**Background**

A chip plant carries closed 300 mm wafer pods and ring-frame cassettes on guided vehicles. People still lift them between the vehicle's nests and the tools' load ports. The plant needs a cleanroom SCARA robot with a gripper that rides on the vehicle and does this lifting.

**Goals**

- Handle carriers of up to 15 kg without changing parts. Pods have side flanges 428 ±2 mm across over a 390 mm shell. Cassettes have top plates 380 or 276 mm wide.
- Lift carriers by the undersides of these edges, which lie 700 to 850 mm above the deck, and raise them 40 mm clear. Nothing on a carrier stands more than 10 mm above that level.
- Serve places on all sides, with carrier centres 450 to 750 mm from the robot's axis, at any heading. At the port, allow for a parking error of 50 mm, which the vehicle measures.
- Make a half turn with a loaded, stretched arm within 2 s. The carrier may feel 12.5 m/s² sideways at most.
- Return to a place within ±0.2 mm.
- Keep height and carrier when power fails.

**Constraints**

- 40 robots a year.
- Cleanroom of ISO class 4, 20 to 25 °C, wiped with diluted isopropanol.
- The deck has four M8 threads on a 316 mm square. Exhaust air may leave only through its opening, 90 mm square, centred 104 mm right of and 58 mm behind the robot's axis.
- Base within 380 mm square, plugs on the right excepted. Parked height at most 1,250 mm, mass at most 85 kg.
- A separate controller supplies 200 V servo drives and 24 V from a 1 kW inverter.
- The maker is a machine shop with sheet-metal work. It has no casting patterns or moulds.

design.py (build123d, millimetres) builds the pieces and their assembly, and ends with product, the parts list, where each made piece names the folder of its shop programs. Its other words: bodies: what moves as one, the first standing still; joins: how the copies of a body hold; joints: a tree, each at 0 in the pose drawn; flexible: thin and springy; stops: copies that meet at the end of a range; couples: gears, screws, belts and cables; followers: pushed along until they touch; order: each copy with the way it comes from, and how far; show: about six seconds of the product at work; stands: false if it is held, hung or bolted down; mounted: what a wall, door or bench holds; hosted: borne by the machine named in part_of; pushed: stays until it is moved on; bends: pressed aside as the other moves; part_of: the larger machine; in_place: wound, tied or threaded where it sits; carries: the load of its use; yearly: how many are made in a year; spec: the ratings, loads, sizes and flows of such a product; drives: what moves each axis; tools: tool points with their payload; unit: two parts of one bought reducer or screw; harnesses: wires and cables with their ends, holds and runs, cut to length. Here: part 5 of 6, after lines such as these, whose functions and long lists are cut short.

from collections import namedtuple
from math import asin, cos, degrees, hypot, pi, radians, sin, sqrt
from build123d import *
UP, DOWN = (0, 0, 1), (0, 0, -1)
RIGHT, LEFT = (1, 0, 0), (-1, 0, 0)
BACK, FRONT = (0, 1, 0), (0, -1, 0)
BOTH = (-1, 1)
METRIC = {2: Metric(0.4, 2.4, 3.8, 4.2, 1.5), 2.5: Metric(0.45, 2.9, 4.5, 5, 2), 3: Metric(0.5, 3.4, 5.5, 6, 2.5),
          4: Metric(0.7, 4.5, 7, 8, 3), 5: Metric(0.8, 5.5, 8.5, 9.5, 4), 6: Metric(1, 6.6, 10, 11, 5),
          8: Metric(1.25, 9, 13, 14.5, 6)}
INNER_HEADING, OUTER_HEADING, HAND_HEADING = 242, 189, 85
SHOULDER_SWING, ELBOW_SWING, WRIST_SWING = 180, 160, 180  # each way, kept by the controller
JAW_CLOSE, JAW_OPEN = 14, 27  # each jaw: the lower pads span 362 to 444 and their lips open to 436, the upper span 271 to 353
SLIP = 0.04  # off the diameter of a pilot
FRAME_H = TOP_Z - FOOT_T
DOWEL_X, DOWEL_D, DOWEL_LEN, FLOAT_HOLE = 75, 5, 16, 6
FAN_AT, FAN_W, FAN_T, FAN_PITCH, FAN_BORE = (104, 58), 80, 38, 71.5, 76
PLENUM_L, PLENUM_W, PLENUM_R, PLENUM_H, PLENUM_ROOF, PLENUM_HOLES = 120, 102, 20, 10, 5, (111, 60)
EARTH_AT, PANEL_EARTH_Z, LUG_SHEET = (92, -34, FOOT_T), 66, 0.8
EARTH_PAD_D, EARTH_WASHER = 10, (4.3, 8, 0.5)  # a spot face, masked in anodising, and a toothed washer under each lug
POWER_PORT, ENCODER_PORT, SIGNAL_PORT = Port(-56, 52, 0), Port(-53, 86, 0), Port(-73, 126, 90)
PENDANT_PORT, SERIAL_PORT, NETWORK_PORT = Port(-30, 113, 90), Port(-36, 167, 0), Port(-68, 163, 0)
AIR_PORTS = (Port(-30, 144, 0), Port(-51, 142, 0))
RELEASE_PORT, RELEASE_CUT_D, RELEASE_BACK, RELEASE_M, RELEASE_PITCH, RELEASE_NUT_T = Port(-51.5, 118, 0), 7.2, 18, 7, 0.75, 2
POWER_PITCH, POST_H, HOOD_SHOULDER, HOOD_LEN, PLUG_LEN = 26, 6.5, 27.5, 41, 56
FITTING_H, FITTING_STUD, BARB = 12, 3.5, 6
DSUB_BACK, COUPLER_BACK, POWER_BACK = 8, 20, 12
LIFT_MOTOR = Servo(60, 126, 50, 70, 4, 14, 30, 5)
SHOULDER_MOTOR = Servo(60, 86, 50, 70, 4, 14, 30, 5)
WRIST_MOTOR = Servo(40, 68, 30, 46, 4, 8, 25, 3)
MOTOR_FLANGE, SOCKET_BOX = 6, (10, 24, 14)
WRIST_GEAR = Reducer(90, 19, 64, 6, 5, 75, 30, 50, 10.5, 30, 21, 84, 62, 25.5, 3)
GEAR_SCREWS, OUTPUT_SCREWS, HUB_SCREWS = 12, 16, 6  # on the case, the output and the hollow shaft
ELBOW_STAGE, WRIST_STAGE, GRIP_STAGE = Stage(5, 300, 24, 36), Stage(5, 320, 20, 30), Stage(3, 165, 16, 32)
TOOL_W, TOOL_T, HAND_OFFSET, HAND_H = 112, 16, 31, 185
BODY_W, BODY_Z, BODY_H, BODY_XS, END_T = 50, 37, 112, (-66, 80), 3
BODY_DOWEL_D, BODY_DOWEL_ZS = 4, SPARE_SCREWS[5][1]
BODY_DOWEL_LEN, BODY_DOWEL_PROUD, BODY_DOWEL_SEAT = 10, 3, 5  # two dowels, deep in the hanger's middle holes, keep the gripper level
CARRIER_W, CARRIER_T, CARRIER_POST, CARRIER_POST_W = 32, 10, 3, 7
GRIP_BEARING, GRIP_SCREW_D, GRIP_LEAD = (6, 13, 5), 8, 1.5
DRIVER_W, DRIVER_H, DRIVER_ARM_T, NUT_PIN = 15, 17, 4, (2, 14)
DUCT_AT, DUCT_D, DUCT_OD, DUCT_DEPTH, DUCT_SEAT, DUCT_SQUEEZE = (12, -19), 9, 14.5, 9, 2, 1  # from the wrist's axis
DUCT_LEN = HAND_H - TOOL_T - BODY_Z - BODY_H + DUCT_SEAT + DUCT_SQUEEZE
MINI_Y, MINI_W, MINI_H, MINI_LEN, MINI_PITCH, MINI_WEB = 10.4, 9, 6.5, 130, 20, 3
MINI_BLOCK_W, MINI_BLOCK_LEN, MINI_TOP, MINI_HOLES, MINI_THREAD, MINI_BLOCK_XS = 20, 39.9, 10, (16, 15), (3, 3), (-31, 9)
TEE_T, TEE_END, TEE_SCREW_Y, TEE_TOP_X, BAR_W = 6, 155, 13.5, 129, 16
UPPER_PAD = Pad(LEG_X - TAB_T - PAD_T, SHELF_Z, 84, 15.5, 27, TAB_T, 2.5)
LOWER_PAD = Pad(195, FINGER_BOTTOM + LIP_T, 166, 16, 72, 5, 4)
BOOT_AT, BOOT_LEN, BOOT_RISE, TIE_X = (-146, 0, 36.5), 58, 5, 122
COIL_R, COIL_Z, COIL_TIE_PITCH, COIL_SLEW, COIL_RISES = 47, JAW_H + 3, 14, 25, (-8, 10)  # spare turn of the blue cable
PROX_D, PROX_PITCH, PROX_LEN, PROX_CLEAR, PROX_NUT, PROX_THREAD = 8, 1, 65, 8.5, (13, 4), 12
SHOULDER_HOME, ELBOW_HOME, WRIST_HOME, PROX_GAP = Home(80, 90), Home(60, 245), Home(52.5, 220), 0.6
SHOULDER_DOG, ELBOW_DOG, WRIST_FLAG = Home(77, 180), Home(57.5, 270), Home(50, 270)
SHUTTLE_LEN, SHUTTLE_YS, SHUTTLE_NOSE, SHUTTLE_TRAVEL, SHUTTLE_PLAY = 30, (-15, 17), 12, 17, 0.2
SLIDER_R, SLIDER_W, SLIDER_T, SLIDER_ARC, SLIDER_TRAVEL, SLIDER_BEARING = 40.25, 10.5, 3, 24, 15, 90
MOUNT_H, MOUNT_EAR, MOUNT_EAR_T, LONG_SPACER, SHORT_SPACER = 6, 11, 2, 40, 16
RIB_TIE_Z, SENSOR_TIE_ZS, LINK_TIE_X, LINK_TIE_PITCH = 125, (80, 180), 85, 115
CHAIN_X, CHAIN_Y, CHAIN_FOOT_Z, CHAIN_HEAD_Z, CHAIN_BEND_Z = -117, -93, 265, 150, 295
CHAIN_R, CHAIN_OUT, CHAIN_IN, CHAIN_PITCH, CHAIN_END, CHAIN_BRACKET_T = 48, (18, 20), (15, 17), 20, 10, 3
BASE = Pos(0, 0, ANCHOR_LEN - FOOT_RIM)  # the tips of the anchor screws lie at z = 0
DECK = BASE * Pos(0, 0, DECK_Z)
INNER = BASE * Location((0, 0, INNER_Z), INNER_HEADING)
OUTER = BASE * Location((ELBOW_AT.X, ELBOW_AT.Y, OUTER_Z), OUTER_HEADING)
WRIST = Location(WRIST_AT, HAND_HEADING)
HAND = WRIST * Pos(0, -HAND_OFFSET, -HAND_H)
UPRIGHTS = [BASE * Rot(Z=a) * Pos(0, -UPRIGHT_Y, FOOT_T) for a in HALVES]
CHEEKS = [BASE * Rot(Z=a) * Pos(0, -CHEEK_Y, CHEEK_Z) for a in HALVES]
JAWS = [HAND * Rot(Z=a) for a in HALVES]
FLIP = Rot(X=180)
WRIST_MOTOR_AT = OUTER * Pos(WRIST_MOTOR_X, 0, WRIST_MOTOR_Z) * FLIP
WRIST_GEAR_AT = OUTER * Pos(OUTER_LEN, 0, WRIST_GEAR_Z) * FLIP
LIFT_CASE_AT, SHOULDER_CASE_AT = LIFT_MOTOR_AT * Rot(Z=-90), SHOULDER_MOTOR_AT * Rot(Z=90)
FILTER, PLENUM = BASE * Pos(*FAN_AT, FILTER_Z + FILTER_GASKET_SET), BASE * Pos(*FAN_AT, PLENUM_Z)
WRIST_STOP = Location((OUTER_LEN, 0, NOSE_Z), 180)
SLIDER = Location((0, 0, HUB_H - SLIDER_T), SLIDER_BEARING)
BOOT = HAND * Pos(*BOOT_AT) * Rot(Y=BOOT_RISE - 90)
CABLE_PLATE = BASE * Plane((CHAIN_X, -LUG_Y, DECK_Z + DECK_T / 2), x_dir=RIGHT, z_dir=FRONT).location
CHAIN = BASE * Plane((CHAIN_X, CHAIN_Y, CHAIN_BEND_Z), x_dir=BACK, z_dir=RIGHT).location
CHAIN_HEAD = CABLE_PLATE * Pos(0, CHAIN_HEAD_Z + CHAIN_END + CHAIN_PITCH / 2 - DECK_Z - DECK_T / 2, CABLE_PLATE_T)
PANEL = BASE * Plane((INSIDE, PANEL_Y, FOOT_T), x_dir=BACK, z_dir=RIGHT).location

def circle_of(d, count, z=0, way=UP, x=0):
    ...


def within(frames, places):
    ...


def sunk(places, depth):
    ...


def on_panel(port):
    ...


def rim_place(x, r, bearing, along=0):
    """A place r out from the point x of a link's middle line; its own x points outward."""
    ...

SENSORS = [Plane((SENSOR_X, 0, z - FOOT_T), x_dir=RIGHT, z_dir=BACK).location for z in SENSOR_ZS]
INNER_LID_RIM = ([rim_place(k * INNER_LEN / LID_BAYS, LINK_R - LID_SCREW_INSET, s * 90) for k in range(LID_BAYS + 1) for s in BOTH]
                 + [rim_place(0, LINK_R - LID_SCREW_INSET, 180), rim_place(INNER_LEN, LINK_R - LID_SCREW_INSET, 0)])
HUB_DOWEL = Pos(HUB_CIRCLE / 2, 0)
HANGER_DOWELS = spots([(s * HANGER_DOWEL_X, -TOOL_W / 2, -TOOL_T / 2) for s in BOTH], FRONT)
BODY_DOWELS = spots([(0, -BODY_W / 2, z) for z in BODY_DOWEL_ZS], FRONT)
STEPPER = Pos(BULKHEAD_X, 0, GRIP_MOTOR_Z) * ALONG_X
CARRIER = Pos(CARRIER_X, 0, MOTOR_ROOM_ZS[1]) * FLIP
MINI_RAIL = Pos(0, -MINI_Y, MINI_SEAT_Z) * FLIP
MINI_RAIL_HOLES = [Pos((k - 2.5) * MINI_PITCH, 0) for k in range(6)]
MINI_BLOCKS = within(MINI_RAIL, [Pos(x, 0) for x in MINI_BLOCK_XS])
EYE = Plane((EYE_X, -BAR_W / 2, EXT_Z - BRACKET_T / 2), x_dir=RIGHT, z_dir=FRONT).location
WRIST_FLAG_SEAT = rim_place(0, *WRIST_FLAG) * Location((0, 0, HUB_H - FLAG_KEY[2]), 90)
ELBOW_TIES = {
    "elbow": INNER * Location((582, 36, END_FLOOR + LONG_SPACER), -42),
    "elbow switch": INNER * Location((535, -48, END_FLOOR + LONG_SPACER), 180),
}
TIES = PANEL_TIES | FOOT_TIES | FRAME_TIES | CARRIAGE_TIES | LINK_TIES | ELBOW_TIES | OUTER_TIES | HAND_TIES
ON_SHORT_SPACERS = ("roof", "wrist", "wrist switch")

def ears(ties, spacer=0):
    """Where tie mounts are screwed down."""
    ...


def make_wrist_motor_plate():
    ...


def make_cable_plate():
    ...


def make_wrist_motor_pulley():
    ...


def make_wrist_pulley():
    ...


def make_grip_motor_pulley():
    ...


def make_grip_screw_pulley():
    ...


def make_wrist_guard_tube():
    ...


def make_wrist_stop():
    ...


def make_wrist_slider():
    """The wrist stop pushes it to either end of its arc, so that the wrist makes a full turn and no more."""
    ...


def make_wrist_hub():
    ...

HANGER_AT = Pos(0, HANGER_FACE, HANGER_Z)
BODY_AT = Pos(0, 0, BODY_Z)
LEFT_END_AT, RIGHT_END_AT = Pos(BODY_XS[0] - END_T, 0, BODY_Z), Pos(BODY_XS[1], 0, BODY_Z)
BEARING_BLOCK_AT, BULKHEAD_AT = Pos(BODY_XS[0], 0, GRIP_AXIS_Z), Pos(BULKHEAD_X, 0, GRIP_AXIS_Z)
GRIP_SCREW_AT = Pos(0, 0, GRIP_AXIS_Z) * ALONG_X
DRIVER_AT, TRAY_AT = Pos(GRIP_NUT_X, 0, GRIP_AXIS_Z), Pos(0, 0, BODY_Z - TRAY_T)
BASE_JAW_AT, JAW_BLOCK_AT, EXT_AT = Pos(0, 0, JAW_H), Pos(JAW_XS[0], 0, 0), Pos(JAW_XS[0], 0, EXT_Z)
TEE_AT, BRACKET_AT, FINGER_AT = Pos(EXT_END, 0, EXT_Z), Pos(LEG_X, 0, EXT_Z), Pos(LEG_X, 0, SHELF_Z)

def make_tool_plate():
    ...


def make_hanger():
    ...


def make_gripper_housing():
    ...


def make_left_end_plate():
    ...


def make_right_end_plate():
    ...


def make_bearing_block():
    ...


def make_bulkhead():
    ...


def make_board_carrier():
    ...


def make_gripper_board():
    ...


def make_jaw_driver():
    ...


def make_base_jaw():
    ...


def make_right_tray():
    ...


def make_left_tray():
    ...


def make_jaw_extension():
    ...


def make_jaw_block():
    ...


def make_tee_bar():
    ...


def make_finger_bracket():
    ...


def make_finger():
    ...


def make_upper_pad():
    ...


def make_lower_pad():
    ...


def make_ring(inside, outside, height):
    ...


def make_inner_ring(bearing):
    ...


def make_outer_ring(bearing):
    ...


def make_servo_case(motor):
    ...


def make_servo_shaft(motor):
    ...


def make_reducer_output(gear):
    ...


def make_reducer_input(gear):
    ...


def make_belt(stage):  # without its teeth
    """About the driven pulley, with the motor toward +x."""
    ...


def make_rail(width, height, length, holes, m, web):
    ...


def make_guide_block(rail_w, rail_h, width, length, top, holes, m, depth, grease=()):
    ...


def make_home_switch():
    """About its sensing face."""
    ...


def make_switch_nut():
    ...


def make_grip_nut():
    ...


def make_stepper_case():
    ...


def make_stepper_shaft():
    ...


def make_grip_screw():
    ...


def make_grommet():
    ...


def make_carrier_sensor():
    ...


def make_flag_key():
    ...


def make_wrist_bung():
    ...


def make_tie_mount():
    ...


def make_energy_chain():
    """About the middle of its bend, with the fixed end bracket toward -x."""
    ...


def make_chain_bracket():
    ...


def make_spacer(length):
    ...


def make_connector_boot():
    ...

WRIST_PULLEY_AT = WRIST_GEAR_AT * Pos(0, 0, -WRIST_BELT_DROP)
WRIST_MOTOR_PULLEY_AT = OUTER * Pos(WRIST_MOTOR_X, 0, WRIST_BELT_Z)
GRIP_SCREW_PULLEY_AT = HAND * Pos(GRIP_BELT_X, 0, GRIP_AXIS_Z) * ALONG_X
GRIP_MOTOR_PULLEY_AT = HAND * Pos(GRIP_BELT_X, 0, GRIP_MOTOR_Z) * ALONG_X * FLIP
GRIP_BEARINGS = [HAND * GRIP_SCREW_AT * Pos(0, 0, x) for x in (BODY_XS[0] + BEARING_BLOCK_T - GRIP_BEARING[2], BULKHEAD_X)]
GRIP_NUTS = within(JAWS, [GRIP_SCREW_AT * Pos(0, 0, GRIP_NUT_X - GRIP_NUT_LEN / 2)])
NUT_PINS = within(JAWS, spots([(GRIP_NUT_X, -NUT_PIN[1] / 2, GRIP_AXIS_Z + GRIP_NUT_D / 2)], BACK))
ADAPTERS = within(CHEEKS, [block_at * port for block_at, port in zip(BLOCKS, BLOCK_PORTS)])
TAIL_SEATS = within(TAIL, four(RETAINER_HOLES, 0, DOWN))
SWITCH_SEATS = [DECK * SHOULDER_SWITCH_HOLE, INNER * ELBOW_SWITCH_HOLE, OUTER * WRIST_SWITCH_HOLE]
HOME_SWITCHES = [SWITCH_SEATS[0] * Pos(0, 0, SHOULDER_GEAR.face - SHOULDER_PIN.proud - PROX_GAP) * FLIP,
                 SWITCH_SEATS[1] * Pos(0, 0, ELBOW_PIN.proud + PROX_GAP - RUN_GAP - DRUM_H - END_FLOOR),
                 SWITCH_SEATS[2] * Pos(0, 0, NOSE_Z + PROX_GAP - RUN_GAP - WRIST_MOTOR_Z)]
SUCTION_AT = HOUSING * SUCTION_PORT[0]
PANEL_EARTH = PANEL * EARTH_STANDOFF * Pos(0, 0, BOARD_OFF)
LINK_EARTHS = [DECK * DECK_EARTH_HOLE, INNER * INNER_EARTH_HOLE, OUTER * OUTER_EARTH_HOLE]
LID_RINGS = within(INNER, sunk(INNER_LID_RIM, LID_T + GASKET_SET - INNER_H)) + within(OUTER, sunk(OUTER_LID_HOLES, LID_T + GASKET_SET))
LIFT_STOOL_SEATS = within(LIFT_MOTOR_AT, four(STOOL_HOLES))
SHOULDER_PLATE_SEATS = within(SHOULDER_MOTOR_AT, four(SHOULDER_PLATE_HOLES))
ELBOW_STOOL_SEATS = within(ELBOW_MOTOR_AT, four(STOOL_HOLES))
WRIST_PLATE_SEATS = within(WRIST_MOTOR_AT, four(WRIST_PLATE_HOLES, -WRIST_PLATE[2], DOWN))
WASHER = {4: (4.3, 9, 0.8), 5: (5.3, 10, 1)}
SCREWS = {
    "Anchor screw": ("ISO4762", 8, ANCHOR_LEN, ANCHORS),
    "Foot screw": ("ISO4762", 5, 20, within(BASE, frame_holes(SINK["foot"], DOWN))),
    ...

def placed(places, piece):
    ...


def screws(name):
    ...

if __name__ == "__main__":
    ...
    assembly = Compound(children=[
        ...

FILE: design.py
        Location(WRIST_GEAR_AT.position, HAND_HEADING) * FLIP * make_reducer_output(WRIST_GEAR),  # Wrist reducer output-1
        WRIST_GEAR_AT * make_reducer_input(WRIST_GEAR),  # Wrist reducer input-1
        WRIST_GEAR_AT * Pos(0, 0, WRIST_GEAR.face + WRIST_GEAR.pilot) * make_wrist_guard_tube(),  # Wrist guard tube-1
        WRIST_PULLEY_AT * make_wrist_pulley(),  # Wrist pulley-1
        WRIST_PULLEY_AT * Rot(Z=180) * make_belt(WRIST_STAGE),  # Wrist belt-1
        WRIST_MOTOR_AT * make_wrist_motor_plate(),  # Wrist motor plate-1
        WRIST_MOTOR_AT * make_servo_case(WRIST_MOTOR),  # Wrist motor case-1
        WRIST_MOTOR_AT * make_servo_shaft(WRIST_MOTOR),  # Wrist motor shaft-1
        WRIST_MOTOR_PULLEY_AT * make_wrist_motor_pulley(),  # Wrist motor pulley-1
        WRIST * make_wrist_hub(),  # Wrist hub-1
        *placed(HOME_SWITCHES, make_home_switch()),  # Home switch
        *placed(SWITCH_SEATS, make_switch_nut()),  # Switch nut
        WRIST * WRIST_FLAG_SEAT * make_flag_key(),  # Flag key-1
        WRIST * SLIDER * make_wrist_slider(),  # Wrist slider-1
        OUTER * WRIST_STOP * make_wrist_stop(),  # Wrist stop-1
        WRIST * HUB_DOWEL * Pos(0, 0, -DOWEL_LEN / 2) * make_ring(0, DOWEL_D, DOWEL_LEN),  # Hub dowel-1

        WRIST * make_tool_plate(),  # Tool plate-1
        WRIST * Pos(0, 0, -TOOL_T) * make_wrist_bung(),  # Wrist bung-1
        WRIST * Pos(*DUCT_AT, DUCT_SEAT - TOOL_T) * FLIP * make_ring(DUCT_D, DUCT_OD + 0.5, DUCT_LEN),  # Suction sleeve-1
        HAND * HANGER_AT * make_hanger(),  # Hanger-1
        *placed(within(WRIST, sunk(HANGER_DOWELS, DOWEL_LEN / 2)), make_ring(0, 4, DOWEL_LEN)),  # Hanger dowel
        *placed(within(HAND, sunk(BODY_DOWELS, BODY_DOWEL_PROUD)), make_ring(0, BODY_DOWEL_D, BODY_DOWEL_LEN)),  # Gripper dowel
        HAND * BODY_AT * make_gripper_housing(),  # Gripper housing-1
        HAND * LEFT_END_AT * make_left_end_plate(),  # Left end plate-1
        HAND * RIGHT_END_AT * make_right_end_plate(),  # Right end plate-1
        JAWS[0] * TRAY_AT * make_right_tray(),  # Right tray-1
        JAWS[1] * TRAY_AT * make_left_tray(),  # Left tray-1
        HAND * LEFT_END_AT * Pos(0, 0, BODY_H) * make_grommet(),  # Grommet-1
        HAND * BEARING_BLOCK_AT * make_bearing_block(),  # Bearing block-1
        HAND * BULKHEAD_AT * make_bulkhead(),  # Bulkhead-1
        HAND * CARRIER * make_board_carrier(),  # Board carrier-1
        HAND * CARRIER * Pos(0, 0, CARRIER_T) * make_gripper_board(),  # Gripper board-1
        HAND * STEPPER * make_stepper_case(),  # Grip motor case-1
        HAND * STEPPER * make_stepper_shaft(),  # Grip motor shaft-1
        GRIP_MOTOR_PULLEY_AT * make_grip_motor_pulley(),  # Grip motor pulley-1
        GRIP_SCREW_PULLEY_AT * make_grip_screw_pulley(),  # Grip screw pulley-1
        GRIP_SCREW_PULLEY_AT * Rot(Z=180) * make_belt(GRIP_STAGE),  # Grip belt-1
        *placed(GRIP_BEARINGS, make_outer_ring(GRIP_BEARING)),  # Grip outer ring
        *placed(GRIP_BEARINGS, make_inner_ring(GRIP_BEARING)),  # Grip inner ring
        HAND * GRIP_SCREW_AT * make_grip_screw(),  # Grip lead screw-1
        *placed(GRIP_NUTS, make_grip_nut()),  # Grip nut
        *placed(NUT_PINS, make_ring(1.2, NUT_PIN[0] + SLIP, NUT_PIN[1])),  # Nut pin
        *placed(within(JAWS, [DRIVER_AT]), make_jaw_driver()),  # Jaw driver
        *placed(within(JAWS, [MINI_RAIL]), make_rail(MINI_W, MINI_H, MINI_LEN, MINI_RAIL_HOLES, 3, MINI_WEB)),  # Jaw rail
        *placed(within(JAWS, MINI_BLOCKS), make_guide_block(MINI_W, MINI_H, MINI_BLOCK_W, MINI_BLOCK_LEN, MINI_TOP, MINI_HOLES, *MINI_THREAD)),  # Jaw guide block

        *placed(within(JAWS, [BASE_JAW_AT]), make_base_jaw()),  # Base jaw
        *placed(within(JAWS, [EXT_AT]), make_jaw_extension()),  # Jaw extension
        *placed(within(JAWS, [JAW_BLOCK_AT]), make_jaw_block()),  # Jaw block
        *placed(within(JAWS, [TEE_AT]), make_tee_bar()),  # Tee bar
        *placed(within(JAWS, [BRACKET_AT]), make_finger_bracket()),  # Finger bracket
        *placed(within(JAWS, [FINGER_AT]), make_finger()),  # Finger
        *placed(within(JAWS, [Pos(UPPER_PAD.x, 0, UPPER_PAD.z)]), make_upper_pad()),  # Upper pad
        *placed(within(JAWS, [Pos(LOWER_PAD.x, 0, LOWER_PAD.z)]), make_lower_pad()),  # Lower pad
        JAWS[1] * EYE * make_carrier_sensor(),  # Carrier sensor-1
        BOOT * make_connector_boot(),  # Connector boot-1

        CABLE_PLATE * make_cable_plate(),  # Cable plate-1
        CHAIN * make_energy_chain(),  # Energy chain-1
        CHAIN_HEAD * make_chain_bracket(),  # Chain bracket-1
        *placed(TIES.values(), make_tie_mount()),  # Tie mount
        *placed(ears([*ELBOW_TIES.values(), TIES["outer"]]), make_spacer(LONG_SPACER)),  # Long spacer
        *placed(ears([TIES[name] for name in ON_SHORT_SPACERS]), make_spacer(SHORT_SPACER)),  # Short spacer

        *placed(LIFT_STOOL_SEATS + SHOULDER_PLATE_SEATS + ELBOW_STOOL_SEATS, make_ring(*WASHER[5])),  # Slot washer
        *placed(WRIST_PLATE_SEATS, make_ring(*WASHER[4])),  # Wrist plate washer
        *placed(TAIL_SEATS, make_ring(*WASHER[4])),  # Tail washer
        *placed(sunk([BASE * Pos(EARTH_AT), *LINK_EARTHS], EARTH_WASHER[2]), make_ring(*EARTH_WASHER)),  # Earth washer
        *screws("Anchor screw"),  # Anchor screw
        *screws("Foot screw"),  # Foot screw
        *screws("Top screw"),  # Top screw
        *screws("Rib screw"),  # Rib screw
        *screws("Rail screw"),  # Rail screw
        *screws("Strip screw"),  # Strip screw
        *screws("Sensor screw"),  # Sensor screw
        *screws("Plenum screw"),  # Plenum screw
        *screws("Fan screw"),  # Fan screw
        *screws("Earth screw"),  # Earth screw
        *screws("Panel earth screw"),  # Panel earth screw
        *screws("Link earth screw"),  # Link earth screw
        *screws("Panel foot screw"),  # Panel foot screw
        *screws("Panel screw"),  # Panel screw
        *screws("Socket screw"),  # Socket screw
        *screws("Plug screw"),  # Plug screw
        *screws("Interface board screw"),  # Interface board screw
        *screws("Housing screw"),  # Housing screw
        *screws("Retainer screw"),  # Retainer screw
        *screws("Tail screw"),  # Tail screw
        *screws("Lift stool screw"),  # Lift stool screw
        *screws("Lift motor screw"),  # Lift motor screw
        *screws("Lift motor set screw"),  # Lift motor set screw
        *screws("Lift pulley set screw"),  # Lift pulley set screw
        *screws("Nut screw"),  # Nut screw
        *screws("Gusset screw"),  # Gusset screw
        *screws("Cheek screw"),  # Cheek screw
        *screws("Block screw"),  # Block screw
        *screws("Dog screw"),  # Dog screw
        *screws("Shoulder plate screw"),  # Shoulder plate screw
        *screws("Shoulder motor screw"),  # Shoulder motor screw
        *screws("Shoulder motor set screw"),  # Shoulder motor set screw
        *screws("Shoulder case screw"),  # Shoulder case screw
        *screws("Shoulder pulley screw"),  # Shoulder pulley screw
        *screws("Shoulder output screw"),  # Shoulder output screw
        *screws("Flange screw"),  # Flange screw
        *screws("Column foot screw"),  # Column foot screw
        *screws("Column top screw"),  # Column top screw
        *screws("Drum screw"),  # Drum screw
        *screws("Elbow stool screw"),  # Elbow stool screw
        *screws("Elbow motor screw"),  # Elbow motor screw
        *screws("Elbow motor set screw"),  # Elbow motor set screw
        *screws("Elbow case screw"),  # Elbow case screw
        *screws("Elbow pulley screw"),  # Elbow pulley screw
        *screws("Elbow output screw"),  # Elbow output screw
        *screws("Inner lid screw"),  # Inner lid screw
        *screws("Motor cap screw"),  # Motor cap screw
        *screws("Wrist plate screw"),  # Wrist plate screw
        *screws("Wrist motor screw"),  # Wrist motor screw
        *screws("Wrist motor set screw"),  # Wrist motor set screw
        *screws("Wrist case screw"),  # Wrist case screw
        *screws("Wrist pulley screw"),  # Wrist pulley screw
        *screws("Wrist output screw"),  # Wrist output screw
        *screws("Outer lid screw"),  # Outer lid screw
        *screws("Wrist cap screw"),  # Wrist cap screw
        *screws("Tool plate screw"),  # Tool plate screw
        *screws("Hanger screw"),  # Hanger screw
        *screws("Gripper screw"),  # Gripper screw
        *screws("Left end screw"),  # Left end screw
        *screws("Right end screw"),  # Right end screw
        *screws("Bearing block screw"),  # Bearing block screw
        *screws("Bulkhead screw"),  # Bulkhead screw
        *screws("Stepper screw"),  # Stepper screw
        *screws("Stepper set screw"),  # Stepper set screw
        *screws("Grip pulley set screw"),  # Grip pulley set screw
        *screws("Carrier screw"),  # Carrier screw
        *screws("Gripper board screw"),  # Gripper board screw
        *screws("Jaw rail screw"),  # Jaw rail screw
        *screws("Base jaw screw"),  # Base jaw screw
        *screws("Driver screw"),  # Driver screw
        *screws("Tray screw"),  # Tray screw
        *screws("Extension screw"),  # Extension screw
        *screws("Jaw block screw"),  # Jaw block screw
        *screws("Tee screw"),  # Tee screw
        *screws("Tee top screw"),  # Tee top screw
        *screws("Bracket screw"),  # Bracket screw
        *screws("Finger screw"),  # Finger screw
        *screws("Pad screw"),  # Pad screw
        *screws("Cable plate screw"),  # Cable plate screw
        *screws("Chain screw"),  # Chain screw
        *screws("Tie mount screw"),  # Tie mount screw
        *screws("Stop post screw"),  # Stop post screw
        *screws("Elbow stop screw"),  # Elbow stop screw
        *screws("Wrist stop screw"),  # Wrist stop screw
        *screws("Carrier sensor screw"),  # Carrier sensor screw
    ])


def copies(name, first, last=None):
    return [f"{name}-{k}" for k in range(first, (last or first) + 1)]


def every(*names):
    """All screws of a name; of any other piece, its first copy."""
    return [c for name in names for c in copies(name, 1, len(SCREWS[name][3]) if name in SCREWS else 1)]


def share(name, k, of=2):
    """The screws of a name that belong to the k-th of several like units."""
    count = len(SCREWS[name][3]) // of
    return copies(name, k * count + 1, (k + 1) * count)


def point(frame, x=0, y=0, z=0):
    return [round(v, 3) for v in (frame * Pos(x, y, z)).position]


def way(frame, direction):
    return [round(v, 6) for v in (frame * Pos(*direction)).position - frame.position]


def put(what, side=None, travel=60):
    step = {"put": what if isinstance(what, list) else [what] if what[0] == "@" else every(what)}
    return step | {"from": list(side), "travel": travel} if side else step


def drive_in(name, k=0, of=1):
    standard, m, length, places = SCREWS[name]
    return put(share(name, k, of), way(places[k * len(places) // of], UP), length + 10)


def unit(name, steps, side, travel):
    return [{"group": name, "steps": steps}, put("@" + name, side, travel)]


def made(material, finish, *names):
    return {name: {"folder": name.lower().replace(" ", "_"), "material": material, "finish": finish} for name in names}


def bought(name, material, finish, grams, threads=()):
    return {"bought": name, "material": material, "finish": finish, "grams": grams} | ({"threads": list(threads)} if threads else {})


def thread(places, d, depth, male=False, pitch=None):
    return [{"male": male, "d": d, "pitch": pitch or METRIC[d].pitch, "from": point(p), "to": point(p, z=-depth)} for p in places]


def servo(axis, name, grams):
    return {f"{axis} motor case": bought(name, "aluminium", "black paint", round(0.96 * grams)),
            f"{axis} motor shaft": bought(name, "steel", "steel", round(0.04 * grams))}


def reducer(axis, gear, name, grams):
    return {f"{axis} reducer case": bought(name, "steel", "steel", round(0.44 * grams)),
            f"{axis} reducer output": bought(name, "steel", "steel", round(0.49 * grams), thread(circle_of(gear.out_circle, OUTPUT_SCREWS, gear.face), gear.screw, 10)),
            f"{axis} reducer input": bought(name, "steel", "steel", round(0.07 * grams),
                                            thread(circle_of(gear.hub_circle, HUB_SCREWS, -gear.boss - gear.stub, DOWN), 3, 7.5))}


def hinge(name, on, at, axis=UP, moves=None, swing=None):
    return {"name": name, "type": "hinge", "on": on, "moves": moves or name, "at": point(at), "axis": list(axis)} | ({"range": swing} if swing else {})


def guide_blocks(k):
    return copies("Jaw guide block", k * len(MINI_BLOCKS) + 1, (k + 1) * len(MINI_BLOCKS))


def jaw_body(k):
    return ([f"{name}-{k + 1}" for name in ("Base jaw", "Grip nut", "Nut pin", "Jaw driver", "Jaw extension", "Jaw block", "Tee bar", "Finger bracket", "Finger", "Upper pad", "Lower pad")]
            + guide_blocks(k)
            + [c for name in ("Base jaw", "Driver", "Extension", "Jaw block", "Tee", "Tee top", "Bracket", "Finger", "Pad") for c in share(name + " screw", k)])


def home_switch(n):
    return [f"Home switch-{n}", f"Switch nut-{n}"]


def earthing(n):
    return [f"Earth washer-{n + 1}", f"Link earth screw-{n}"]


def earth_steps(n):
    return [put([copy], way(LINK_EARTHS[n - 1], UP), 16) for copy in earthing(n)]


def switch_steps(n):
    return [put([copy], UP, PROX_LEN + 10) for copy in home_switch(n)]


def upright_steps(k):
    inward = way(UPRIGHTS[k], BACK)
    steps = [put(copies("Upright", k + 1)), put(copies("Rib", 2 * k + 1, 2 * k + 2), inward), drive_in("Rib screw", k, 2),
             put(copies("Lift rail", k + 1), inward), drive_in("Rail screw", k, 2)]
    if k == 0:
        steps += [put(copies("Frame dowel", 1, 2), DOWN), put(copies("Frame dowel", 3, 4), UP), put(copies("Lift sensor", 1, 3), inward), drive_in("Sensor screw"),
                  *mount_steps("rib", "chain foot", "high sensor", "sensor riser"), *mount_steps("sensors"), *mount_steps("sensor loom")]
    return [*unit(f"upright {k + 1}", steps, UP, FRAME_H), drive_in("Foot screw", k, 2)]


def motor_steps(axis, mount, pulley, side):
    other = [-v for v in side]
    return unit(f"{axis.lower()} motor", [put(mount), put(every(f"{axis} motor case", f"{axis} motor shaft"), side), put(f"{axis} motor screw", side, 140),
                                          put([pulley], other), drive_in(f"{axis} motor set screw")], UP, 120)


def reducer_steps(axis, side):
    return [put(every(*(f"{axis} reducer {part}" for part in ("case", "output", "input"))), side, 100), drive_in(f"{axis} case screw"),
            put(f"{axis} pulley", [-v for v in side], 100), drive_in(f"{axis} pulley screw"), put(f"{axis} guard tube", side, 100)]


def lift_block_steps(n, side):
    port = way(ADAPTERS[n - 1], UP)
    return unit(f"lift block {n}", [put(copies("Lift block", n)), put(copies("Nipple adapter", n), port, 10), put(copies("Block nipple", n), port, 10)], side, 60)


def cheek_steps(k):
    outward = way(CHEEKS[k], FRONT)
    steps = [put(copies("Cheek", k + 1)), *lift_block_steps(2 * k + 1, outward), *lift_block_steps(2 * k + 2, outward), drive_in("Block screw", k, 2),
             put(copies("Buffer", 2 * k + 1), DOWN, 20), put(copies("Buffer", 2 * k + 2), UP, 30)]
    return [*unit(f"cheek {k + 1}", steps, outward, 60), drive_in("Cheek screw", k, 2)]


def jaw_rail_steps(k):
    return [put(copies("Jaw rail", k + 1), DOWN), drive_in("Jaw rail screw", k, 2)]


def guide_block_steps(k):
    """From the housing's right end, the further block first."""
    return [put([copy], JAW_WAY, MINI_LEN + 10) for copy in sorted(guide_blocks(k), reverse=k == 1)]


def base_jaw_step(k):
    """The jaws are wound open by hand, so that the other one's head uncovers the last two screws."""
    other = [f"{name}-{2 - k}" for name in ("Base jaw", "Jaw driver", "Grip nut", "Nut pin")] + guide_blocks(1 - k) + share("Base jaw screw", 0) * k
    return drive_in("Base jaw screw", k, 2) | {"aside": dict.fromkeys(other, way(JAWS[1 - k], (JAW_OPEN / 2, 0, 0)))}


def finger_steps(k):
    inward, outward = way(JAWS[k], LEFT), way(JAWS[k], RIGHT)
    steps = [put(copies("Jaw extension", k + 1)), put(copies("Tee bar", k + 1), outward), drive_in("Tee screw", k, 2),
             *unit(f"finger {k + 1}", [put(copies("Finger", k + 1)), put(copies("Upper pad", k + 1) + copies("Lower pad", k + 1), inward), drive_in("Pad screw", k, 2),
                                       put(copies("Finger bracket", k + 1), UP), drive_in("Finger screw", k, 2)], DOWN, 40),
             drive_in("Bracket screw", k, 2), drive_in("Tee top screw", k, 2)]
    return [*unit(f"jaw arm {k + 1}", steps, DOWN, 40), drive_in("Extension screw", k, 2), put(copies("Jaw block", k + 1), DOWN),
            drive_in("Jaw block screw", 2 * k, 4), drive_in("Jaw block screw", 2 * k + 1, 4)]


ALUMINIUM, STRONG_ALUMINIUM, STAINLESS = "aluminium 6061-T6", "aluminium 7075-T6", "stainless steel 304"
BALL_SCREW = "ground ball screw 20 x 10 with preloaded nut and wipers, 469 long"
LIFT_GUIDE, JAW_GUIDE = "linear guide size 20, rail 470 with two blocks, tapped for grease at the side", "miniature linear guide size 9, rail 130 with two long blocks"
FILTER_CELL = "HEPA filter cell H13 100 x 100 x 34 in a rigid frame, 0.28 m2 of pleated PTFE membrane, a 3 mm foam gasket on each face"
THRUST = "angular contact ball bearing 7201, sealed"
LEAD_SCREW = "right and left lead screw Tr8 x 1.5 with two bronze nuts"
ENERGY_CHAIN = "one-piece energy chain with film hinges, 15 x 17, bend radius 48, with end brackets"
GEAR_RATIO = {"Shoulder": 80, "Elbow": 80, "Wrist": 100}
SHOULDER_RANGE = [s * SHOULDER_SWING + SHOULDER_HOME.bearing + SHOULDER_DOG.bearing - INNER_HEADING for s in BOTH]
ELBOW_RANGE = [s * ELBOW_SWING + INNER_HEADING - OUTER_HEADING for s in BOTH]
WRIST_RANGE = [s * WRIST_SWING + OUTER_HEADING - SLIDER_BEARING - HAND_HEADING for s in BOTH]
SHUTTLE_RANGE, SLIDER_RANGE = [s * SHUTTLE_TRAVEL for s in BOTH], [s * SLIDER_TRAVEL for s in BOTH]
JAW_WAY, JAW_BACK = way(HAND, RIGHT), way(HAND, LEFT)
INNER_RINGS, OUTER_RINGS = copies("Lid ring", 1, len(INNER_LID_RIM)), copies("Lid ring", len(INNER_LID_RIM) + 1, len(LID_RINGS))


def on_deck(x, y, d):
    return {"by": "open", "at": point(BASE, x, y, d / 2 + 2), "out": list(LEFT)}


def controller_cable(name, port, by, length, kind, d, lines, reach, free):
    """From a plug on the panel down to the vehicle's deck; the controller stands apart. Lines: net and amps of each numbered core."""
    return {"name": f"{name} cable",
            "ends": {"plug": {"on": f"{name} socket-1", "drawn": f"{name} plug-1", "by": by, "at": point(PANEL * on_panel(port), z=length), "out": list(RIGHT)},
                     "ctl": on_deck(reach, port.y, 12)},
            "runs": [["plug", free, "ctl"]],
            "cables": [{"kind": kind, "d": d, "from": "plug", "to": "ctl",
                        "cores": cores_of([(net, "green-yellow" if net == "PE" else "black", amps) for net, amps in lines])}]}


def as_twins(harness):
    """Two like cables leave the plug side by side, each with half of the cores."""
    cable, = harness["cables"]
    half = len(cable["cores"]) // 2
    return harness | {"cables": [cable | {"cores": cores} for cores in (cable["cores"][:half], cable["cores"][half:])]}


def with_earth_lead(cable, reach, y, free):
    """The frame's earth leaves the same plug as a wire of its own."""
    return cable | {"ends": cable["ends"] | {"earth": on_deck(reach, y, 3)}, "runs": [*cable["runs"], ["plug", free, "earth"]],
                    "wires": [["PE", f"plug.{len(POWER_CUPS)}", "earth.1", "1.5 mm2 green"]]}


def mounts(*names):
    return [f"Tie mount-{list(TIES).index(name) + 1}" for name in names]


def mount_screws(*names):
    return [f"Tie mount screw-{list(TIES).index(name) + 1}" for name in names]


def mount_steps(*names):
    side = way(TIES[names[0]], UP)
    return [put(mounts(*names), side, 20), put(mount_screws(*names), side, 16)]


def tie(name, across):
    return {"tie": mounts(name)[0], "at": point(TIES[name], z=MOUNT_H + across / 2), "along": way(TIES[name], RIGHT)}


def braided(*via):
    return {"via": list(via), "cover": "braid"}


def interface_end(ref):
    return {"board": "Interface board-1", "ref": ref}


def behind_panel(copy, port, by, depth):
    return {"on": copy, "by": by, "at": point(PANEL * on_panel(port), z=-depth), "out": list(LEFT)}


def solder_cups(copy, port):
    return behind_panel(copy, port, "solder", DSUB_BACK) | {"row": way(PANEL * on_panel(port), RIGHT), "pitch": 1.4}


def socket_leads(name, copy, port, ref, pins, *via):
    """From the solder cups of a D-sub socket to the interface board; pins: the net of each cup."""
    return {"name": name, "after": "Jack post-8", "ends": {"socket": solder_cups(copy, port), "board": interface_end(ref)},
            "runs": [braided("socket", *via, "board")],
            "wires": [[net, f"socket.{cup}", f"board.{n}", "AWG24 PTFE " + ("red" if "24V" in net else "black" if net == "GND" else "grey"),
                       2 if ref == "J1" and n < 3 else 0.1] for n, (cup, net) in enumerate(pins, 1)]}


def sensor_cable(name, start, end):
    """Start and end: a plug or the sensor itself, with the nets of its pins."""
    cores = zip(sensor_pins([name]), ("brown", "blue", "black"))
    return {"kind": "3x0.08 grey robot cable", "d": 2.6, "from": start[0], "to": end[0],
            "cores": [[net, *[str(pins.index(name) - 2 + n) for _, pins in (start, end)], colour, 0.03] for n, (net, colour) in enumerate(cores, 1)]}


def own_pins(name):
    return name, sensor_pins([name])


def screened_cable(lines, mm2, d, start, end):
    """Its last core is the screen's drain wire."""
    return {"kind": f"{len(lines)}x{mm2} screened robot cable", "d": d, "from": start[0], "to": end[0],
            "cores": [[net, str(a), str(b), colour, amps] for (net, colour, amps), a, b in zip(lines, start[1], end[1])]}


def inline(by, place, body, side, mates):
    """One half of a plug pair that lies along the place's x; its wires leave toward that side."""
    return {"by": by, "at": point(place), "row": way(place, BACK), "body": body, "out": way(place, side), "mates": mates}


def switch_plug(axis, own=False):
    """The plug pair beside a home switch: the switch's own half, or that of the harness."""
    harness, body, toward = SWITCH_PLUGS[axis]
    place = TIES[f"{axis.lower()} switch"] * Pos(toward * STRIPPED, 0, MOUNT_H + 1.5)
    return inline("PicoBlade 3", place, body, (-toward if own else toward, 0, 0), f"{harness}.{axis.upper()}_HOME" if own else f"{axis} switch.plug")


def switch_lead(n, axis, *via):
    name, place = HOME_NAMES[n - 1], HOME_SWITCHES[n - 1]
    return {"name": f"{axis} switch", **IN_ARM,
            "ends": {name: {"on": f"Home switch-{n}", "by": "lead", "at": point(place, z=PROX_LEN), "out": way(place, UP)}, "plug": switch_plug(axis, own=True)},
            "holds": {"tie": tie(f"{axis.lower()} switch", 3)},
            "runs": [[name, *via, "tie", 20, "plug"]],
            "cables": [sensor_cable(name, own_pins(name), ("plug", sensor_pins([name])))]}


def cores_of(lines, first=1):
    return [[net, str(first + n), str(first + n), colour, amps] for n, (net, colour, amps) in enumerate(lines)]


def sensor_pins(names):
    return tuple(net for name in names for net in ("SENSOR_24V", "GND", name))


def motor_ends(axis, at, motor, poles, sideways=False):
    x, z = (-motor.square / 2 - SOCKET_BOX[0], motor.length - SOCKET_BOX[2] / 2) if sideways else (-(motor.square + SOCKET_BOX[0]) / 2, motor.length - SOCKET_BOX[2])
    common = {"on": f"{axis} motor case-1", "out": way(at, LEFT if sideways else DOWN), "row": way(at, BACK)}
    return {f"{axis} power": common | {"by": f"Micro-Fit 2x{poles // 2}", "at": point(at, x, 7, z)},
            f"{axis} encoder": common | {"by": "JST GH 7", "at": point(at, x, -7, z)}}


def pins_from(end, first=1):
    return end, range(first, first + len(ENCODER_COLOURS))


def at_inlet(axis):
    k = list(MOTORS).index(axis)
    return "power", (3 * k + 1, 3 * k + 2, 3 * k + 3, 3 * len(MOTORS) + k + 1)


def motor_wires(axis, start, end=None):
    """Three phases and their earth, all fine-stranded: to a plug pair, or to the motor. There the earth first calls at the piece that holds the motor."""
    (size, amps), bonds, to_motor = MOTORS[axis], axis in GEAR_RATIO, not end
    a, b = ([f"{name}.{pin}" for pin in pins] for name, pins in (start, end or pins_from(f"{axis} power")))
    phases = [[f"{axis} {phase}", a[n], b[n], f"{size} PTFE flex 600 V {colour}", amps] for n, (phase, colour) in enumerate(zip("UVW", ("red", "white", "black")))]
    earths = [(a[3], f"{axis} earth.1", BOND), (f"{axis} earth.1", b[3], size)] if bonds and to_motor else [(a[3], b[3], BOND if bonds else size)]
    return phases + [["PE", first, second, f"{gauge} PTFE flex 600 V green-yellow"] for first, second, gauge in earths]


def earth_ring(screw, m, place, out):
    return {"on": screw, "by": f"ring M{m}", "at": point(place), "out": list(out), "row": way(place, UP)}


def encoder_nets(axis):
    return [f"{axis} {net}" for net in ("5V", "0V", "D+", "D-")]


def link_earth(n, out=LEFT):
    place = LINK_EARTHS[n - 1]
    return earth_ring(f"Link earth screw-{n}", 4, place, way(place, out))


def encoder_lines(axis):
    return [(net, colour, 0.1) for net, colour in zip([*encoder_nets(axis), *CELL_NETS, "SCREEN"], ENCODER_COLOURS)]


def encoder_pins(axis):
    return pins_from("encoders", list(MOTORS).index(axis) * len(ENCODER_COLOURS) + 1)


def encoder_pigtail(axis):
    """From four cups and a tag on the shell of the encoder socket to the plug pair; the cell's two lines come from the board."""
    k, lines, (plug, pins) = list(MOTORS).index(axis), encoder_lines(axis), encoder_pins(axis)
    return screened_cable([*lines[:4], lines[-1]], 0.08, 3.4, ("socket", [*range(4 * k + 1, 4 * k + 5), SHELL_TAG + k]), (plug, [*pins[:4], pins[-1]]))


def inlet_plug(name, side, other):
    """The plug pairs at which the panel parts from the Base harness."""
    return {name: inline(*INLET_PLUGS[name], "base", side, f"{other}.{name}")}


def data_pair(nets, end, pins):
    """A screened twisted pair of the Forearm harness; the last net is its drain wire."""
    first = FOREARM_PINS.index(nets[0])
    return {"kind": "3x0.05 FEP screened twisted pair robot cable", "d": 1.5, "from": "elbow signals", "to": end,
            "cores": [[net, str(FOREARM_PINS.index(net, first) + 1), str(pin), colour, 0.05] for net, pin, colour in zip(nets, pins, ("blue", "white", "grey"))]}


def encoder_cable(axis, start, end=None):
    return screened_cable(encoder_lines(axis), 0.08, 4, start, end or pins_from(f"{axis} encoder"))


def gripper_cable(start, end):
    return screened_cable(SCREENED_GRIP_LINES, 0.2, 4.2, start, end)


def bundles(**across):
    return {name.replace("_", " "): tie(name.replace("_", " "), d) for name, d in across.items()}


def joint_plugs(joint, side, other):
    """The power and signal plug pairs at which the harness parts."""
    body, *plugs = JOINT_PLUGS[joint]
    return {f"{joint} {kind}": inline(by, place, body, side, f"{other}.{joint} {kind}") for kind, (by, place) in zip(("mains", "signals"), plugs)}


# Supplies, all from the controller, which runs on the vehicle's 24 V battery through a 1 kW inverter:
#   200 V three-phase from four servo drives, by the round plug: lift 2.6 A, shoulder 2.6 A, elbow 1.5 A, wrist 1.0 A
#   5 V, 0.4 A for the four absolute encoders, by the 25-way plug; the cell on the interface board backs them with 3.6 V
#   24 V, 2 A by the 26-way plug to the interface board: lift brake 0.3 A, gripper 1.2 A, fan 0.3 A, sensors 0.1 A
#   The Base harness plugs into the panel's short leads, and reaches lift and shoulder, the Arm harness the elbow, the Forearm harness wrist and hand
#   Pendant socket, serial socket and bus tap end on the interface board
#   Foot plate, connector panel, deck and both links have an earth screw of their own: 0.09 ohm from the outer link to the socket
#   The encoders' screens are soldered to their socket's shell; the gripper cable's goes to the controller's earth by the signal plug
#   The gripper board drives the stepper and reads its encoder and the carrier sensor
#   Stop and enabling switch have two channels each, pulsed in turn by the controller; either stop channel drops the brake at once, and cuts the motors after their ramp
#   The 24 V stays on in a stop, for the brake release button; the released lift sinks slowly against its shorted motor, and two people can raise it
MOTORS = {"Lift": ("AWG20", 2.6), "Shoulder": ("AWG20", 2.6), "Elbow": ("AWG22", 1.5), "Wrist": ("AWG24", 1.0)}
BOND = "AWG18"
ENCODER_COLOURS = ("red", "black", "blue", "white", "orange", "brown", "grey")
GRIP_LINES = (("GRIP_24V", "red", 1.2), ("GND", "black", 1.2), ("BUS_A", "yellow", 0.05), ("BUS_B", "green", 0.05))
SCREENED_GRIP_LINES = (*GRIP_LINES, ("SCREEN", "grey", 0.1))
EYE_LINES = (("EYE_24V", "brown", 0.02), ("GND", "blue", 0.02), ("EYE", "white", 0.02))
SENSOR_NAMES, HOME_NAMES = ("LOW", "HOME", "HIGH"), ("SHOULDER_HOME", "ELBOW_HOME", "WRIST_HOME")
SAFETY_PINS = ("TEST_A", "STOP_B", "ENABLE_A", "BUS_A", "BUS_B", "TEST_B", "STOP_A", "ENABLE_B")  # no line lies beside one that could stand in for it
SIGNALS = ("24V_IN", "GND", *SAFETY_PINS, "SCREEN", "BRAKE_ON", *SENSOR_NAMES, *HOME_NAMES, "TXD", "RXD")
CELL_NETS, SHELL_TAG = ("BAT+", "BAT-"), 26
CELL_PINS, RELEASE_PINS = CELL_NETS * len(MOTORS), ("BRAKE-", "GND")
ARM_PINS = (*[line[0] for line in GRIP_LINES], "+24V", "BRAKE-", *sensor_pins(HOME_NAMES), "SCREEN")
PENDANT_PINS = ("SENSOR_24V", "GND", *SAFETY_PINS)
SERIAL_PINS, BUS_TAP_PINS = {2: "TXD", 3: "RXD", 5: "GND"}, {4: "BUS_B", 5: "BUS_A", 8: "GND"}  # TIA-574; Modbus on RJ45
GRIPPER_INLET_PINS = tuple(line[0] for line in GRIP_LINES + EYE_LINES)
STEPPER_PINS = ("A+", "A-", "B+", "B-", "+5V", "GND", "ENC_A", "ENC_B")
POWER_LINES = [(f"{axis} {phase}", amps) for axis, (_, amps) in MOTORS.items() for phase in "UVW"] + [("PE", 0)] * len(MOTORS)
POWER_CUPS = [rim_place(0, r, 360 * k / count) for r, count in ((8, 11), (4, 5), (0, 1)) for k in range(count)]  # the frame's earth in the middle
ENCODER_LINES = [(net, 0.1) for axis in MOTORS for net in encoder_nets(axis)]
SIGNAL_LINES = [(net, 2 if net in ("24V_IN", "GND") else 0.1) for net in SIGNALS]
# The signal plugs: the forearm's lines come first on both
FOREARM_LINES = [*encoder_lines("Wrist"), *zip(sensor_pins(["WRIST_HOME"]), ("brown", "blue", "black"), [0.03] * 3), *GRIP_LINES]
FOREARM_PINS = (*[line[0] for line in FOREARM_LINES], "SCREEN")
COLUMN_PINS = (*FOREARM_PINS, *[line[0] for line in encoder_lines("Elbow")], *sensor_pins(["ELBOW_HOME"]))
GRIP_PIN, ELBOW_ENCODER_PIN = FOREARM_PINS.index("GRIP_24V") + 1, len(FOREARM_PINS) + 1
FOREARM_ENDS = [f"{end}.{n + 1}" for end, count in (("Wrist encoder", len(ENCODER_COLOURS)), ("WRIST_HOME", 3), ("gripper", len(GRIP_LINES))) for n in range(count)]
ENCODER_PAIR, BUS_PAIR = ("Wrist D+", "Wrist D-", "SCREEN"), ("BUS_A", "BUS_B", "SCREEN")
INLET_PLUGS = {"power": ("Micro-Fit 2x8", BASE * Pos(102, -66, 34)), "encoders": ("DF11 2x14", BASE * Pos(104, -68, 52))}
JOINT_PLUGS = {"shoulder": ("carriage", ("Micro-Fit 2x4", TIES["under"] * Pos(46, 0, 20)), ("DF11 2x13", TIES["under"] * Pos(46, 0, 6))),
               "elbow": ("inner arm", ("Micro-Fit 2x2", INNER * Pos(535, 41, 60) * Rot(X=90)), ("DF11 2x8", INNER * Pos(535, 53, 58) * Rot(X=90)))}
SWITCH_PLUGS = {"Shoulder": ("Base", "carriage", -1), "Elbow": ("Arm", "inner arm", 1), "Wrist": ("Forearm", "outer arm", -1)}
STRIPPED = 22  # from the end of a jacket, or the middle of a pair of plugs, to the next tie
WRIST_PLUG = {"by": "Micro-Fit 2x3", "at": point(TIES["wrist"], -STRIPPED, 0, MOUNT_H + 1.5), "row": way(TIES["wrist"], BACK), "body": "outer arm"}
COIL = HAND * Location((-TIE_X, BAR_W / 2, COIL_Z), COIL_SLEW)
COIL_WAY = [point(COIL * Pos(Z=COIL_R) * Rot(Y=turn), z=-COIL_R) for turn in range(45, 360, 45)]
OVER_TAIL = [point(DECK, -48, -42, -34), point(DECK, -56, -26, -17)]  # of the cable plate, clear of the shoulder pulley
IN_ARM, ON_HAND = {"after": mount_screws("wrist")[0]}, {"after": "Connector boot-1"}
HARNESSES = [
    with_earth_lead(controller_cable("Power", POWER_PORT, "M23 17", PLUG_LEN, "16x0.5 screened black cable", 10.5, POWER_LINES, 360, 155), 420, -10, 215),
    as_twins(controller_cable("Encoder", ENCODER_PORT, "D-sub 25", HOOD_LEN, "8x0.14 screened black cable", 6, ENCODER_LINES, 400, 220)),
    controller_cable("Signal", SIGNAL_PORT, "D-sub 26", HOOD_LEN, "20x0.25 screened black cable", 8, SIGNAL_LINES, 460, 295),
    socket_leads("Signal inlet", "Signal socket-1", SIGNAL_PORT, "J1", enumerate(SIGNALS, 1), 125, point(BASE, 130, -88, 168)),
    socket_leads("Pendant", "Pendant socket-1", PENDANT_PORT, "J5", enumerate(PENDANT_PINS, 1), 140, point(BASE, 135, -18, 168)),
    socket_leads("Serial", "Service socket-1", SERIAL_PORT, "J6", SERIAL_PINS.items(), 80),
    # All the panel's leads are soldered and sleeved on the bench, one wire to a cup
    {"name": "Power inlet", "after": "Jack post-8",
     "ends": {"socket": behind_panel("Power socket-1", POWER_PORT, "solder", POWER_BACK)
              | {"pins": {str(n): point(PANEL * on_panel(POWER_PORT) * cup, z=-POWER_BACK) for n, cup in enumerate(POWER_CUPS, 1)}},
              **inlet_plug("power", RIGHT, "Base"), "panel earth": earth_ring("Panel earth screw-1", 3, PANEL_EARTH, DOWN),
              "earth": earth_ring("Earth screw-1", 4, BASE * Pos(EARTH_AT), RIGHT) | {"after": "Panel foot screw-2"}},
     "runs": [["socket", 53, "power"], ["socket", 72, "earth", 100, "panel earth"]],
     "wires": [*[wire for axis in MOTORS for wire in motor_wires(axis, ("socket", at_inlet(axis)[1]), at_inlet(axis))],
               *[["PE", *ends, f"{BOND} PTFE flex 600 V green-yellow"] for ends in ((f"socket.{len(POWER_CUPS)}", "earth.1"), ("earth.1", "panel earth.1"))]]},
    {"name": "Encoder inlet", "after": "Jack post-8",
     "ends": {"socket": solder_cups("Encoder socket-1", ENCODER_PORT), **inlet_plug("encoders", RIGHT, "Base"), "board": interface_end("J8")},
     "holds": {"riser": tie("fan riser", 10)},
     "runs": [["socket", 70, "encoders"], braided("encoders", 82, "riser", 146, point(BASE, 128, -30, 150), "board")],
     "wires": [[net, f"board.{2 * k + n + 1}", f"encoders.{encoder_pins(axis)[1][4 + n]}", f"AWG28 PTFE {ENCODER_COLOURS[4 + n]}", 0.01]
               for k, axis in enumerate(MOTORS) for n, net in enumerate(CELL_NETS)],
     "cables": [encoder_pigtail(axis) for axis in MOTORS]},
    {"name": "Brake release", "after": "Jack post-8",
     "ends": {"button": behind_panel("Brake release button-1", RELEASE_PORT, "solder", RELEASE_BACK) | {"row": list(BACK), "pitch": 4}, "board": interface_end("J9")},
     "runs": [{"via": ["button", 148, point(BASE, 134, -44, 150), point(BASE, 126, -36, 212), "board"], "cover": "twisted"}],
     "wires": [[net, f"button.{n}", f"board.{n}", f"AWG24 PTFE {colour}", 0.3] for n, (net, colour) in enumerate(zip(RELEASE_PINS, ("blue", "black")), 1)]},
    {"name": "Bus tap", "after": "Jack post-8",
     "ends": {"coupler": behind_panel("Network coupler-1", NETWORK_PORT, "RJ45", COUPLER_BACK) | {"row": list(BACK)}, "board": interface_end("J7")},
     "runs": [["coupler", 105, "board"]],
     "cables": [{"kind": "Cat6 slim patch cable", "d": 3.6, "from": "coupler", "to": "board", "amps": 0.05}]},
    # The vehicle's vacuum draws off the lift belt's dust; the second fitting is a tap for the pressure in the base
    {"name": "Extraction hose", "after": "Panel foot screw-2",
     "ends": {"panel": behind_panel("Air fitting-2", AIR_PORTS[1], "fitting", FITTING_STUD + BARB),
              "belt": {"on": "Suction fitting-1", "by": "fitting", "at": point(SUCTION_AT, z=FITTING_H), "out": list(RIGHT)}},
     "holds": {"foot": tie("hose foot", 4), "floor": tie("hose", 4)},
     "runs": [["panel", 150, point(BASE, 126, -34, 85), "foot", 82, "floor", 86, "belt"]],
     "cables": [{"kind": "PU hose 4x2.5", "d": 4, "from": "panel", "to": "belt"}]},

    {"name": "Fan", "after": "Panel foot screw-2",
     "ends": {"fan": {"on": "Fan-1", "by": "lead", "at": point(PLENUM, 30, -FAN_W / 2, PLENUM_H + 6), "out": list(FRONT), "row": list(RIGHT), "pitch": 1.5},
              "board": interface_end("J3")},
     "holds": {"riser": tie("fan riser", 3)},
     "runs": [{"via": ["fan", 60, "riser", 140, point(BASE, 144, -10, 160), "board"], "cover": "twisted"}],
     "wires": [["FAN_24V", "board.1", "fan.1", "AWG26 red", 0.3], ["GND", "board.2", "fan.2", "AWG26 black", 0.3]]},
    {"name": "Lift sensors", "after": "Panel foot screw-2",
     "ends": {"board": interface_end("J4"),
              **{name: {"on": f"Lift sensor-{k + 1}", "by": "lead", "at": point(UPRIGHTS[0] * SENSORS[k], 6.5, 0, 11), "out": list(RIGHT)} for k, name in enumerate(SENSOR_NAMES)}},
     "holds": {"edge": tie("sensors", 5), "loom": tie("sensor loom", 5), "high": tie("high sensor", 3), "riser": tie("sensor riser", 3)},
     "runs": [["HIGH", 149, "high", CHAIN_FOOT_Z - RIB_TIE_Z + 2, "riser", 85, point(BASE, 76, -120, 86), "edge", 120, point(BASE, 126, -108, 110), "loom", 110, "board"],
              ["HOME", 107, point(BASE, 66, -136, 105), "edge"], ["LOW", 100, point(BASE, 62, -130, 92), "edge"]],
     "cables": [sensor_cable(name, own_pins(name), ("board", sensor_pins(SENSOR_NAMES))) for name in SENSOR_NAMES]},
    {"name": "Base", **IN_ARM,
     "ends": {**inlet_plug("power", LEFT, "Power inlet"), **inlet_plug("encoders", LEFT, "Encoder inlet"), "board": interface_end("J2") | {"fitted_in_place": True},
              **motor_ends("Lift", LIFT_CASE_AT, LIFT_MOTOR, 6), **motor_ends("Shoulder", SHOULDER_CASE_AT, SHOULDER_MOTOR, 4),
              "Shoulder earth": link_earth(1, RIGHT), "SHOULDER_HOME": switch_plug("Shoulder"), **joint_plugs("shoulder", LEFT, "Arm")},
     "holds": bundles(panel=7, inlet=13, floor=13, corner=12, lift=7, stool=7, rib=12, chain_foot=12, chain_head=12, under=12, deck=6, lug=6),
     "runs": [["power", 45, "inlet"], ["encoders", 59, "inlet"],
              braided("board", 135, point(BASE, 118, -70, 180), "panel", 148, point(BASE, 114, -94, 58), "inlet"),
              ["inlet", 70, "floor"], braided("floor", 81, "corner", 130, "rib"), ["rib", CHAIN_FOOT_Z - RIB_TIE_Z + 2, "chain foot"],
              ["floor", 135, point(BASE, -55, -50, 16), "lift", 80, "stool"], ["stool", 120, "Lift power"], ["stool", 125, "Lift encoder"],
              {"via": ["chain foot", round(2 * CHAIN_BEND_Z - CHAIN_FOOT_Z - CHAIN_HEAD_Z + pi * CHAIN_R), "chain head"], "chain": True},
              ["chain head", 115, "under", 115, "deck"], braided("deck", 95, "lug"), ["lug", 105, "Shoulder power"], ["lug", 115, "Shoulder encoder"],
              ["under", 90, *OVER_TAIL, "Shoulder earth"], ["under", 100, *OVER_TAIL, "SHOULDER_HOME"],
              ["under", 41, "shoulder mains"], ["under", 43, "shoulder signals"]],
     "wires": [*motor_wires("Lift", at_inlet("Lift")), *motor_wires("Shoulder", at_inlet("Shoulder")),
               *motor_wires("Elbow", at_inlet("Elbow"), pins_from("shoulder mains", 5)), *motor_wires("Wrist", at_inlet("Wrist"), pins_from("shoulder mains")),
               ["+24V", "board.5", "Lift power.5", "AWG24 PTFE orange", 0.3], ["BRAKE-", "board.6", "Lift power.6", "AWG24 PTFE blue", 0.3]],
     "cables": [encoder_cable("Lift", encoder_pins("Lift")), encoder_cable("Shoulder", encoder_pins("Shoulder")),
                encoder_cable("Elbow", encoder_pins("Elbow"), pins_from("shoulder signals", ELBOW_ENCODER_PIN)),
                encoder_cable("Wrist", encoder_pins("Wrist"), pins_from("shoulder signals")),
                sensor_cable("SHOULDER_HOME", ("board", ARM_PINS), own_pins("SHOULDER_HOME")),
                *[sensor_cable(name, ("board", ARM_PINS), ("shoulder signals", COLUMN_PINS)) for name in HOME_NAMES[1:]],
                gripper_cable(("board", (1, 2, 3, 4, len(ARM_PINS))), pins_from("shoulder signals", GRIP_PIN))]},
